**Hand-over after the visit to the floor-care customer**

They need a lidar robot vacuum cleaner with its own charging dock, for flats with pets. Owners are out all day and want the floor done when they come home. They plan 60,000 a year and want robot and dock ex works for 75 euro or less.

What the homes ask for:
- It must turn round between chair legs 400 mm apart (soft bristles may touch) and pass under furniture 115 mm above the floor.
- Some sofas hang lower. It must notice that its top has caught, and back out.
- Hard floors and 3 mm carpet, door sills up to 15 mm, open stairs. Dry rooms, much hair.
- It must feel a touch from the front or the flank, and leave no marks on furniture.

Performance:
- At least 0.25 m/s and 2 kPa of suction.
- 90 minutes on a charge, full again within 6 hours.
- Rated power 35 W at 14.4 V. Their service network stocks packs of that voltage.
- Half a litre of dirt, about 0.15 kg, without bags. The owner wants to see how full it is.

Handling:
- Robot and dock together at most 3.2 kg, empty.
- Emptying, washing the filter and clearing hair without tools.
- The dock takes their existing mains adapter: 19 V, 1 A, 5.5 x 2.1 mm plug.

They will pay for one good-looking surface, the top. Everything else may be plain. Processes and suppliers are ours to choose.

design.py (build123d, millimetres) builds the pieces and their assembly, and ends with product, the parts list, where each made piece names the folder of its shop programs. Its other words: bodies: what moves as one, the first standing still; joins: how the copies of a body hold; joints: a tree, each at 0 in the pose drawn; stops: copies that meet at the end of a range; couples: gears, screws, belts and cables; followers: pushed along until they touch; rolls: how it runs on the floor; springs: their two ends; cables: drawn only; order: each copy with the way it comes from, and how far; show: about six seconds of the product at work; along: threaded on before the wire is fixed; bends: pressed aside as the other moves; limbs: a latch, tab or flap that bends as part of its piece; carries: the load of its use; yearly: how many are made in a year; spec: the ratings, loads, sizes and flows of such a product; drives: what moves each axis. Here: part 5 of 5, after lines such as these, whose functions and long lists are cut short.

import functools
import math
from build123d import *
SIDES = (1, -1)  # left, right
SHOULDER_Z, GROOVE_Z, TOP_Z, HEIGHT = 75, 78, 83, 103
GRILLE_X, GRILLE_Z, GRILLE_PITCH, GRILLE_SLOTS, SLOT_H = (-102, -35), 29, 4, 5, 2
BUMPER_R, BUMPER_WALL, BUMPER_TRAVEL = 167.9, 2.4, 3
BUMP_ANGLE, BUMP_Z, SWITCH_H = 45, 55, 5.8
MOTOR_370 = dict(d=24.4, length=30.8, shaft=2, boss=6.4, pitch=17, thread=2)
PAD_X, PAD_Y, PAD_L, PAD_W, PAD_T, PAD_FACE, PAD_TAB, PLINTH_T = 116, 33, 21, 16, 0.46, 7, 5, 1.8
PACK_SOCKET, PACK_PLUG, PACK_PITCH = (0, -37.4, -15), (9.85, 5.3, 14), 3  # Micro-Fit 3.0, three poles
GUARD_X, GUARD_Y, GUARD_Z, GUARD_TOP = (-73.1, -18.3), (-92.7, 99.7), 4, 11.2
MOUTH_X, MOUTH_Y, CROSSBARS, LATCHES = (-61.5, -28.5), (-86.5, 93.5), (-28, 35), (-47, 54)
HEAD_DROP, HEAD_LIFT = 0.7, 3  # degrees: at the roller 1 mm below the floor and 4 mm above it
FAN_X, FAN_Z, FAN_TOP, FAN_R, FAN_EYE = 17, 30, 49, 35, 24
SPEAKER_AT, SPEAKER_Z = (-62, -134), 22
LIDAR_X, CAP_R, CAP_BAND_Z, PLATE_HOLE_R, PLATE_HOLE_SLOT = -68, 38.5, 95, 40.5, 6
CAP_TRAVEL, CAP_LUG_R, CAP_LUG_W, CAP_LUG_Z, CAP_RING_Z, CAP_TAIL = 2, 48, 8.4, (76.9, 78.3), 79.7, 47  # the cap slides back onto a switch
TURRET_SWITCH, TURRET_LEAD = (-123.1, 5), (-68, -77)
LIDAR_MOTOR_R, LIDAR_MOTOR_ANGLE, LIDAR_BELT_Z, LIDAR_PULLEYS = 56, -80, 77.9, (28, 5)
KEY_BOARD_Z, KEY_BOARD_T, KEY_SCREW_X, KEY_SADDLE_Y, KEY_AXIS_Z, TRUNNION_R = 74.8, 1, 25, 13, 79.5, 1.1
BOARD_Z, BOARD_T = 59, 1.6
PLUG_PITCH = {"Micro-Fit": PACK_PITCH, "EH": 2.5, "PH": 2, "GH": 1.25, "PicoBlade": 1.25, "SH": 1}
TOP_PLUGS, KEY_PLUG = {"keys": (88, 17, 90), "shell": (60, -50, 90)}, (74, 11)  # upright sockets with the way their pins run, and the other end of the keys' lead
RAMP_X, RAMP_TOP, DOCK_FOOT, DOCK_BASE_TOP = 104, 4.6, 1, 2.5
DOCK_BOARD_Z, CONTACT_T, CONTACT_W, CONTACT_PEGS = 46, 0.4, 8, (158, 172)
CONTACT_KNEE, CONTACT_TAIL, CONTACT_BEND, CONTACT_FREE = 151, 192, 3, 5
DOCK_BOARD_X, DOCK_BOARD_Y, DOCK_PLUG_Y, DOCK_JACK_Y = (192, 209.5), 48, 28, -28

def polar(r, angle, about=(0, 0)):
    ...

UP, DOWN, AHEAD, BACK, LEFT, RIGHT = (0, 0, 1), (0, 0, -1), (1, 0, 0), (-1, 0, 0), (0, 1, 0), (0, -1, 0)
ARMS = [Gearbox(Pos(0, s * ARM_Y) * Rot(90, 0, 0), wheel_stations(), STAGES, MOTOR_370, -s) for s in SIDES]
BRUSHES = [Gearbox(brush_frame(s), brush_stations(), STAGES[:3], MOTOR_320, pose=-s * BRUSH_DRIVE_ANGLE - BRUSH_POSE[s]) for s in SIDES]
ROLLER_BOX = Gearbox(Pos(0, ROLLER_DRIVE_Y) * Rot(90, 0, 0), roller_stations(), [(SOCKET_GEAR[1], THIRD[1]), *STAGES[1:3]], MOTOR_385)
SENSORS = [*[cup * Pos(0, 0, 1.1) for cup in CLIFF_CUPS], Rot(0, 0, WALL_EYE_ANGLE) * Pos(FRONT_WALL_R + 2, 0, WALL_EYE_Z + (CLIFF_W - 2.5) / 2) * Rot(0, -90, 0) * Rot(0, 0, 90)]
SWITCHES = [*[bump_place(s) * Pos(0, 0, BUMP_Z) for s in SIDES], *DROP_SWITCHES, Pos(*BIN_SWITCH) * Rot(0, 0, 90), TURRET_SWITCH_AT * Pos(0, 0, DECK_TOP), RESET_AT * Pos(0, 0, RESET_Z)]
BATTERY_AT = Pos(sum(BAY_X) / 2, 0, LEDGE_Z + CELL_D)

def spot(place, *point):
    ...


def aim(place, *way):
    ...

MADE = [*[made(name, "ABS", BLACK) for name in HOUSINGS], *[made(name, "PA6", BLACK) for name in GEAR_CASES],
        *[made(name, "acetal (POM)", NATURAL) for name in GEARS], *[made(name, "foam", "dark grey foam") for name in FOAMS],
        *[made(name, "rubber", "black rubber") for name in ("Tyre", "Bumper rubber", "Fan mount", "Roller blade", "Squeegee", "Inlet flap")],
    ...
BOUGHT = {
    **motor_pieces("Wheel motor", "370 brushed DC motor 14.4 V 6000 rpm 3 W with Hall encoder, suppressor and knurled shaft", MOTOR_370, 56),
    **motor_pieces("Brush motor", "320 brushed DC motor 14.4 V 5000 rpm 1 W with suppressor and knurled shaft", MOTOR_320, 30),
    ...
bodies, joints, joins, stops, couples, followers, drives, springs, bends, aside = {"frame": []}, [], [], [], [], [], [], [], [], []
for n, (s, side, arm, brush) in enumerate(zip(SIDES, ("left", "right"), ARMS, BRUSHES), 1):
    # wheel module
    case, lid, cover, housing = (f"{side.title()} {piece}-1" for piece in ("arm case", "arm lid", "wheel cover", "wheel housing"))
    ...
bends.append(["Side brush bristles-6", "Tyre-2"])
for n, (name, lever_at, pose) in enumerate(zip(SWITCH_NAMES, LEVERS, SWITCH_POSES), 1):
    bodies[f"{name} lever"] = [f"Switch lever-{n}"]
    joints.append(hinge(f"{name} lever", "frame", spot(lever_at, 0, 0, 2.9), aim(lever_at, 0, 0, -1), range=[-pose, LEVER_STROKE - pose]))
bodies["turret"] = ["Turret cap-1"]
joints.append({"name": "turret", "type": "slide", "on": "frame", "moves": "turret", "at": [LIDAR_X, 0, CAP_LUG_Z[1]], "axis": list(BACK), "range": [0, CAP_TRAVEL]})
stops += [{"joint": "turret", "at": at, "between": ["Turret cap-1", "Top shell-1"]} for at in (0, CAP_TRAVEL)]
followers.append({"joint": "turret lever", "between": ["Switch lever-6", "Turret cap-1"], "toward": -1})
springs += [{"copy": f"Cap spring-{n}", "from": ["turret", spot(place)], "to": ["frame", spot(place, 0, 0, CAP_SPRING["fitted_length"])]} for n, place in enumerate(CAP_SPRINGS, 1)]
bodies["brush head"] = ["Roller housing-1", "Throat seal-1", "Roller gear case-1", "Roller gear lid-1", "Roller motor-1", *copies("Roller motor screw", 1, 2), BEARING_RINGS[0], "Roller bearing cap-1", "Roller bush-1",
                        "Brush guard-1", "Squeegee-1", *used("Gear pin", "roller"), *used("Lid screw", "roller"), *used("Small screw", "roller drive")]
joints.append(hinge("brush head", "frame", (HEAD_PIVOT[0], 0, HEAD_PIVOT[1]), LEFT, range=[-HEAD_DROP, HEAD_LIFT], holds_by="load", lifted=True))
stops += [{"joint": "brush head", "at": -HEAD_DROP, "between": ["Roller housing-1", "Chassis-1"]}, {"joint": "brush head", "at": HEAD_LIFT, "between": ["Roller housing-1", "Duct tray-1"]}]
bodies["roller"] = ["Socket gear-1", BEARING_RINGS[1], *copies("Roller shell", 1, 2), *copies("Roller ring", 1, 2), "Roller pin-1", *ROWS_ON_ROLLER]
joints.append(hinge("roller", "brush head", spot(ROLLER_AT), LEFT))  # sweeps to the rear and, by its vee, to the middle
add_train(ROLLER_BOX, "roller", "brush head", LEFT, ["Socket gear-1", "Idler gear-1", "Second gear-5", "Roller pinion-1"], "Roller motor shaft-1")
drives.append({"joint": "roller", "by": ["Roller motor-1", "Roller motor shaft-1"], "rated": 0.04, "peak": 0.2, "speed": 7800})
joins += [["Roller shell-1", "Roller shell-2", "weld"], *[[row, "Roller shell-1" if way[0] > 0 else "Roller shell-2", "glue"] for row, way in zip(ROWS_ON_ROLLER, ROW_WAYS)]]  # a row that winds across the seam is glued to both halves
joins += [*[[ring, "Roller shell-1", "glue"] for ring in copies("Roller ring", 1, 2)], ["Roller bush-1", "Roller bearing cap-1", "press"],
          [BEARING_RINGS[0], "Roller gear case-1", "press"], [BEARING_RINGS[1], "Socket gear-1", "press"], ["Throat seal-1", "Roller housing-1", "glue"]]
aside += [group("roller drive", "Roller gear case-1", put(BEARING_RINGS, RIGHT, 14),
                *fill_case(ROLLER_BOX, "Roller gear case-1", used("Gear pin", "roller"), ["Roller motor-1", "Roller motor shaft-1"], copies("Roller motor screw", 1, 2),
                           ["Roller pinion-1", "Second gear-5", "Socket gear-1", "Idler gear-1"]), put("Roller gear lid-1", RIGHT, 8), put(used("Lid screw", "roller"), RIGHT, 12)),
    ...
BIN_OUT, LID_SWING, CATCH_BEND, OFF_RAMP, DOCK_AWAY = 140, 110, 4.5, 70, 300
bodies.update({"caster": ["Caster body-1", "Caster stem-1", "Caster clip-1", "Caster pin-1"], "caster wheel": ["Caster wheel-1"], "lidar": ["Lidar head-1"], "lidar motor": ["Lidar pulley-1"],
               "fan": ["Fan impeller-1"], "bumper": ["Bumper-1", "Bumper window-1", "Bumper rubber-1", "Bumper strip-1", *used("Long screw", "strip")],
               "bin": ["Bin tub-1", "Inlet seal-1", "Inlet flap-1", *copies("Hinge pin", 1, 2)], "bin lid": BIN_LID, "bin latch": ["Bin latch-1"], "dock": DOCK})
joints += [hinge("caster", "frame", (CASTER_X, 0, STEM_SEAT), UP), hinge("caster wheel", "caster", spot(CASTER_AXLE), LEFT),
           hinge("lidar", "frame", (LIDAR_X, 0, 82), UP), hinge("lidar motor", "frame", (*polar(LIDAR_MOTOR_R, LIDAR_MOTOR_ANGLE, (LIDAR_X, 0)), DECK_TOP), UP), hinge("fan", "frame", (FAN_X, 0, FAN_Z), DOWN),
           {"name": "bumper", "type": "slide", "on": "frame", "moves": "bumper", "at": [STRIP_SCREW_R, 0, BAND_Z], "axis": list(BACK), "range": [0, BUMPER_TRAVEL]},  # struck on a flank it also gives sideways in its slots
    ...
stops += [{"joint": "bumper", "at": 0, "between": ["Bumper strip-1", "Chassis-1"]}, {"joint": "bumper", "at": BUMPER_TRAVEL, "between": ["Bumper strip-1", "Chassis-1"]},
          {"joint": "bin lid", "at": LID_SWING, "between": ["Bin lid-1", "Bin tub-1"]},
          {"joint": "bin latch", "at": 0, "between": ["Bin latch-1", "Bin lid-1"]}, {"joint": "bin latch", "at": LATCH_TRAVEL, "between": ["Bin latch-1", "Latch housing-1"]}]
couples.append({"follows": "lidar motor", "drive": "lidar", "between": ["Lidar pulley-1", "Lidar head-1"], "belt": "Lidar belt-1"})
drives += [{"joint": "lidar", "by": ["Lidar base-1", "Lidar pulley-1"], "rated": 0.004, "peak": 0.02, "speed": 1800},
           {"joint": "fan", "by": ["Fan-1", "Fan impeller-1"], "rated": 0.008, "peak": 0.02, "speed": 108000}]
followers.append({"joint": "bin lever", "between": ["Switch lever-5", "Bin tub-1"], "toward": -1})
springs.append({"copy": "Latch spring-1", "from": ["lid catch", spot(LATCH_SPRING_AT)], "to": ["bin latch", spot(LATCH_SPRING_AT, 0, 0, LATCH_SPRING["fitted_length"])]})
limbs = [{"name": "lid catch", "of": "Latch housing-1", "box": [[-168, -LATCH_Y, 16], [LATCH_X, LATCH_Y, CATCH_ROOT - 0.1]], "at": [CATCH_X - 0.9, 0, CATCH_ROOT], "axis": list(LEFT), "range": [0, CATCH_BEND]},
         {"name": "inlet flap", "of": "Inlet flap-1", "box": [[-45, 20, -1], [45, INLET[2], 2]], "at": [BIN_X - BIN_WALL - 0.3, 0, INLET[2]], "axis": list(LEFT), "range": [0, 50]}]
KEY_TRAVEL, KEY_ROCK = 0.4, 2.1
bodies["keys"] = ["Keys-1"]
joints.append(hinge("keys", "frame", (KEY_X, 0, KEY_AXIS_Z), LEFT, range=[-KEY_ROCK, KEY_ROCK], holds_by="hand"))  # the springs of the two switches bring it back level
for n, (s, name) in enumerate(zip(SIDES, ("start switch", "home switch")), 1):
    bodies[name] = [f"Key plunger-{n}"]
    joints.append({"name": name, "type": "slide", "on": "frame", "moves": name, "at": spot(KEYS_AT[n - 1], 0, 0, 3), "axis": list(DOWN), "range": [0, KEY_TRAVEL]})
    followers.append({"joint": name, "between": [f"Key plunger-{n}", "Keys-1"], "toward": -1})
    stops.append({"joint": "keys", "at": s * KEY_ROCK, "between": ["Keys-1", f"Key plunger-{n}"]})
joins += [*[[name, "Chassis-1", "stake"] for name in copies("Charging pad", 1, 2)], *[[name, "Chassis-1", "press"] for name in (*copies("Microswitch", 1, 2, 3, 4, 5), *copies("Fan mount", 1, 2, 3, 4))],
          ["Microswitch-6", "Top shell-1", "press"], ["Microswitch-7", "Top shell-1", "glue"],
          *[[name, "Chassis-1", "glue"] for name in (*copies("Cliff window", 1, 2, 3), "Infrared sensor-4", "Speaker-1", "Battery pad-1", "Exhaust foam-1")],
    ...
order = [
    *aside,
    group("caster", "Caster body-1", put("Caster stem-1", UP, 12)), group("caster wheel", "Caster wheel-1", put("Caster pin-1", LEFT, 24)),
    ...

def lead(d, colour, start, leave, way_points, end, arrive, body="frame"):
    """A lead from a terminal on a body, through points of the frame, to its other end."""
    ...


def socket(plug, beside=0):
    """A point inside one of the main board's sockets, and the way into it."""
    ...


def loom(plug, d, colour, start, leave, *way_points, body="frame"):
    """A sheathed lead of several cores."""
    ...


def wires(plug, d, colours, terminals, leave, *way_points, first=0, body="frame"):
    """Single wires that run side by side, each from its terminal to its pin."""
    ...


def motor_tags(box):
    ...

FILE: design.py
def switch_tags(n):
    return [spot(SWITCHES[n], x, -5, SWITCH_H / 2) for x in (-5.08, 0)]


# Rails: DOCK 19 V 1 A from the dock's barrel socket through its contacts and the pads to a BQ24610, which charges the pack by itself at 0.61 A up to 16.8 V;
#        BAT 14.4 V, 2.5 A (7.2 A with every motor stalled) from the pack through its 8.5 A plug, a 7 A slow fuse and the main switch, a FET that the start key closes and the controller holds;
#        5 V 1.2 A from a step-down converter on BAT or DOCK, whichever is higher; 3.3 V 0.6 A from a second one on 5 V. Switched off, the robot takes under 0.1 mA.
#        The start key or a dropped wheel stops the drives, and the reset switch opens the main switch; the robot has no stop button.
# Wheel motors: a DRV8870 bridge each on BAT, limited to 1.2 A; encoders on 3.3 V to the controller's timers; one six-core loom each.
# Side brush motors 0.4 A, roller motor 2 A peak: a low-side switch and a shunt each on BAT, two wires each. Fan: BAT 1.4 A, PWM and speed line, four cores. No motor has a brake.
# Lidar: 5 V through a load switch, motor on a low-side switch, serial data to the mapping computer, six cores. Cliff and wall sensors: 3.3 V, to analogue inputs, four cores.
# Bumper, turret, drop, bin and reset switches and the keys: inputs with pull-ups. Speaker: bridge amplifier on 5 V.
POWER, SIGNAL, PAD_TAG = ("red", "black"), ("yellow", "black"), (PAD_X + 9.5, PAD_FACE + 2 * PAD_T + PLINTH_T)

cables = [
    *wires("battery", 1.6, ("black", "white", "red"), [spot(BATTERY_AT * Pos(*PACK_SOCKET), k * PACK_PITCH, 0, 1) for k in (-1, 0, 1)], UP,
           (76.5, -37.5, 34), (76.5, -37.5, 44), (76.5, -36.5, 52), (70, -32, 55.3), (61, -27, 55.5), (45, -22, 55), (31, -24, 55.5), (31, -37, 60)),  # the slack lets the pack out of its bay
    loom("lidar", 2.8, "black", (*polar(LIDAR_MOTOR_R, LIDAR_MOTOR_ANGLE, (LIDAR_X + 9, 0)), 60), AHEAD, (-25, -44, 62), (0, -43, 66), (18, -42, 68), (18, -30, 68), (3, -29, 66), (3, -28, 56), (18, -26, 59), (33, -24, 64)),  # with a loop, to lift the shell by
    *wires("roller", 1.4, POWER, motor_tags(ROLLER_BOX), LEFT, (6, -42, 53), (22, -49, 58), body="brush head"),
    *wires("bin", 1, SIGNAL, switch_tags(4), AHEAD, (-62, -96, 50), (-52, -82, 55), (-32, -60, 55), (-20, -40, 56), (2, -37, 60), (16, -50, 63), (30, -57, 63)),
    *wires("speaker", 1, ("white", "black"), [(SPEAKER_AT[0] + s * 1.2, SPEAKER_AT[1] + 10.6, SPEAKER_Z - 2.4) for s in SIDES], LEFT,
           (-61, -111, 32), (-60, -101, 55), (-49, -80, 59), (-30, -60, 59), (-20, -46, 67), (4, -47, 68), (18, -58, 66), (31, -64, 63.5)),
    *wires("shell", 0.8, SIGNAL, switch_tags(5), BACK, (-133.5, -3, 77), (-131, -28, 76.5), (-120, -60, 76.5), (-108, -78, 76.5), (-98, -82, 76.5), (-76, -78, 77.5), (*TURRET_LEAD, 73), (-60, -77, 66), (-32, -62, 67),
           (-20, -53, 69), (10, -54, 68.5), (24, -70, 58), (34, -72, 62), (42, -53, 70), (56, -51, 69.5), first=-1.5),  # the leads of the shell's switches have a loop as well
    *wires("shell", 0.8, ("white", "black"), switch_tags(6), aim(SWITCHES[6], 0, -1, 0), (-62, -120, 54), (-57, -100, 63), (-48, -80, 63.5), (-30, -60, 63.5),
           (-20, -50, 68.5), (-4, -50, 69.5), (10, -50, 68), (24, -66, 54), (37, -68, 58), (41, -50, 69.5), (56, -49, 69.5), first=0.5),
    loom("fan", 2.4, "black", (FAN_X + 17.5, 5, 24.5), LEFT, (35, 30, 24), (31, 45, 36), (22, 42, 55), (29, 32, 62.5)),
    loom("front cliff", 2.4, "white", spot(SENSORS[0], 0, 0, 10.5), UP, (147.5, -8, 38), (146, -32, 44), (143.5, -47, 52), (140.5, -47, 61)),
    loom("wall", 2.4, "white", spot(SENSORS[3], 0, 0, 10.5), aim(SENSORS[3], 0, 0, 1), (70, -112, 56), (75, -90, 62)),
    lead(1.3, "red", (PAD_TAG[0], PAD_Y, PAD_TAG[1]), UP, [(130, 37, 28), (136, 46, 48), (139.5, 48, 59)], *socket("pads", PLUG_PITCH["EH"] / 2)),  # the left pad is plus, on pin 1
    lead(1.3, "black", (PAD_TAG[0], -PAD_Y, PAD_TAG[1]), UP, [(124, -30, 28), (115, -8, 44), (121, 22, 46), (139, 43, 51), (141, 46.5, 59)], *socket("pads", -PLUG_PITCH["EH"] / 2)),
    *wires("keys", 0.8, ("red", "yellow", "white", "black"), [(KEY_PLUG[0] + x, KEY_PLUG[1] - 2, KEY_BOARD_Z + KEY_BOARD_T + 1.5) for x in (-1.5, -0.5, 0.5, 1.5)], LEFT,
           (KEY_PLUG[0], 23, 77), (75, 31, 72.5), *[(x, y, 69.8) for x, y in ((79, 42), (95, 50), (110, 38), (109, 14), (94, 2), (79, 3), (74, 11), (78, 17), (85, 17))]),  # pin 1 to pin 1; 160 long: it is plugged in with the shell held up
]
for n, (s, side) in enumerate(zip(SIDES, ("left", "right"))):
    can = ARMS[n].can()
    cables += [loom(f"{side} wheel", 2.8, "black", spot(can, 8.25, 0, -MOTOR_370["length"] - 7.5), aim(can, 0, 0, -1), (49, s * 76, 38), (63, s * 80, 43), (64, s * 91, 55), (56, s * 87, 63), body=f"{side} arm"),
               loom(f"{side} cliff", 2.4, "white", spot(SENSORS[1 + n], 0, 0, 10.5), UP, (80, s * 120, 38), (87, s * 102, 56)),
               *wires(f"{side} drop", 1, SIGNAL, switch_tags(2 + n), (-0.3, -s * 0.3, -1), (9, s * 88, 35), (22, s * 82, 42), (44, s * 80, 53), (62, s * 81, 54), (73, s * 88, 57), (68, s * 88, 63)),
               *wires(f"{side} bump", 1, SIGNAL, switch_tags(n), aim(SWITCHES[n], 0, -1, 0), (99.5, s * 93, 61)),
               *wires(f"{side} brush", 1.1, POWER, motor_tags(BRUSHES[n]), UP, (116, s * 60, 55.5), (125, s * 68, 56), (120, s * 72, 62)),
               lead(1.2, POWER[n], (CONTACT_TAIL - 4, s * PAD_Y, DOCK_BASE_TOP + CONTACT_T), UP,
                    [(192, s * 22, 16), (196, 6 + s * 4, 22), (187, DOCK_PLUG_Y - 3 + s, 30), (184, DOCK_PLUG_Y + s, 42), (186, DOCK_PLUG_Y + s, 49)], (DOCK_BOARD_X[0] + 3, DOCK_PLUG_Y + s, DOCK_BOARD_Z + BOARD_T + 2.5), AHEAD)]


def working(seconds, driven, **more):
    return {"roll": driven, "dock": -driven, "left brush": 540 * seconds, "right brush": 540 * seconds, "roller": 720 * seconds, "lidar": 720 * (seconds + 1), "fan": 1440 * seconds, **more}


product = {
    "name": "Lidar robot vacuum cleaner",
    "yearly": 60000,
    "pieces": {**{name: words for piece in MADE for name, words in piece.items()}, **BOUGHT},
    "bodies": bodies,
    "joins": joins,
    "joints": joints,
    "stops": stops,
    "couples": couples,
    "followers": followers,
    "drives": drives,
    "springs": springs,
    "limbs": limbs,
    "bends": bends,
    "rolls": {"along": list(AHEAD), "wheels": [["left wheel", "Tyre-1"], ["right wheel", "Tyre-2"], ["caster wheel", "Caster wheel-1"]]},
    "carries": [{"on": ["Bin tub-1"], "newtons": 1.5}],  # half a litre of dirt
    "cables": cables,
    "order": order,
    "show": [{"move": {"keys": KEY_ROCK}, "seconds": 0.3}, {"move": working(0, -OFF_RAMP, keys=0), "seconds": 0.9},
             {"move": working(1.5, -OFF_RAMP), "seconds": 1.5}, {"move": working(2.5, -OFF_RAMP, caster=180, **{"brush head": HEAD_LIFT}), "seconds": 1, "steady": True},
             {"move": working(3, -OFF_RAMP, caster=360, bumper=BUMPER_TRAVEL, turret=CAP_TRAVEL, **{"brush head": 0}), "seconds": 0.5, "steady": True},
             {"move": working(4, -OFF_RAMP, bumper=0, turret=0), "seconds": 1, "steady": True},
             {"move": {"roll": 0, "dock": 0, "lidar": 720 * 6}, "seconds": 0.8}],
    "spec": {"size": [None, 340, HEIGHT], "grams": 2820, "volts": 14.4, "watts": 35, "run_hours": 1.5,
             "flows": [{"of": "air", "in": [MOUTH_X[0] + 3, 0, GUARD_Z + 3], "out": [-60, 152, GRILLE_Z + 2 * GRILLE_PITCH], "open": {"inlet flap": 50}}]},
}
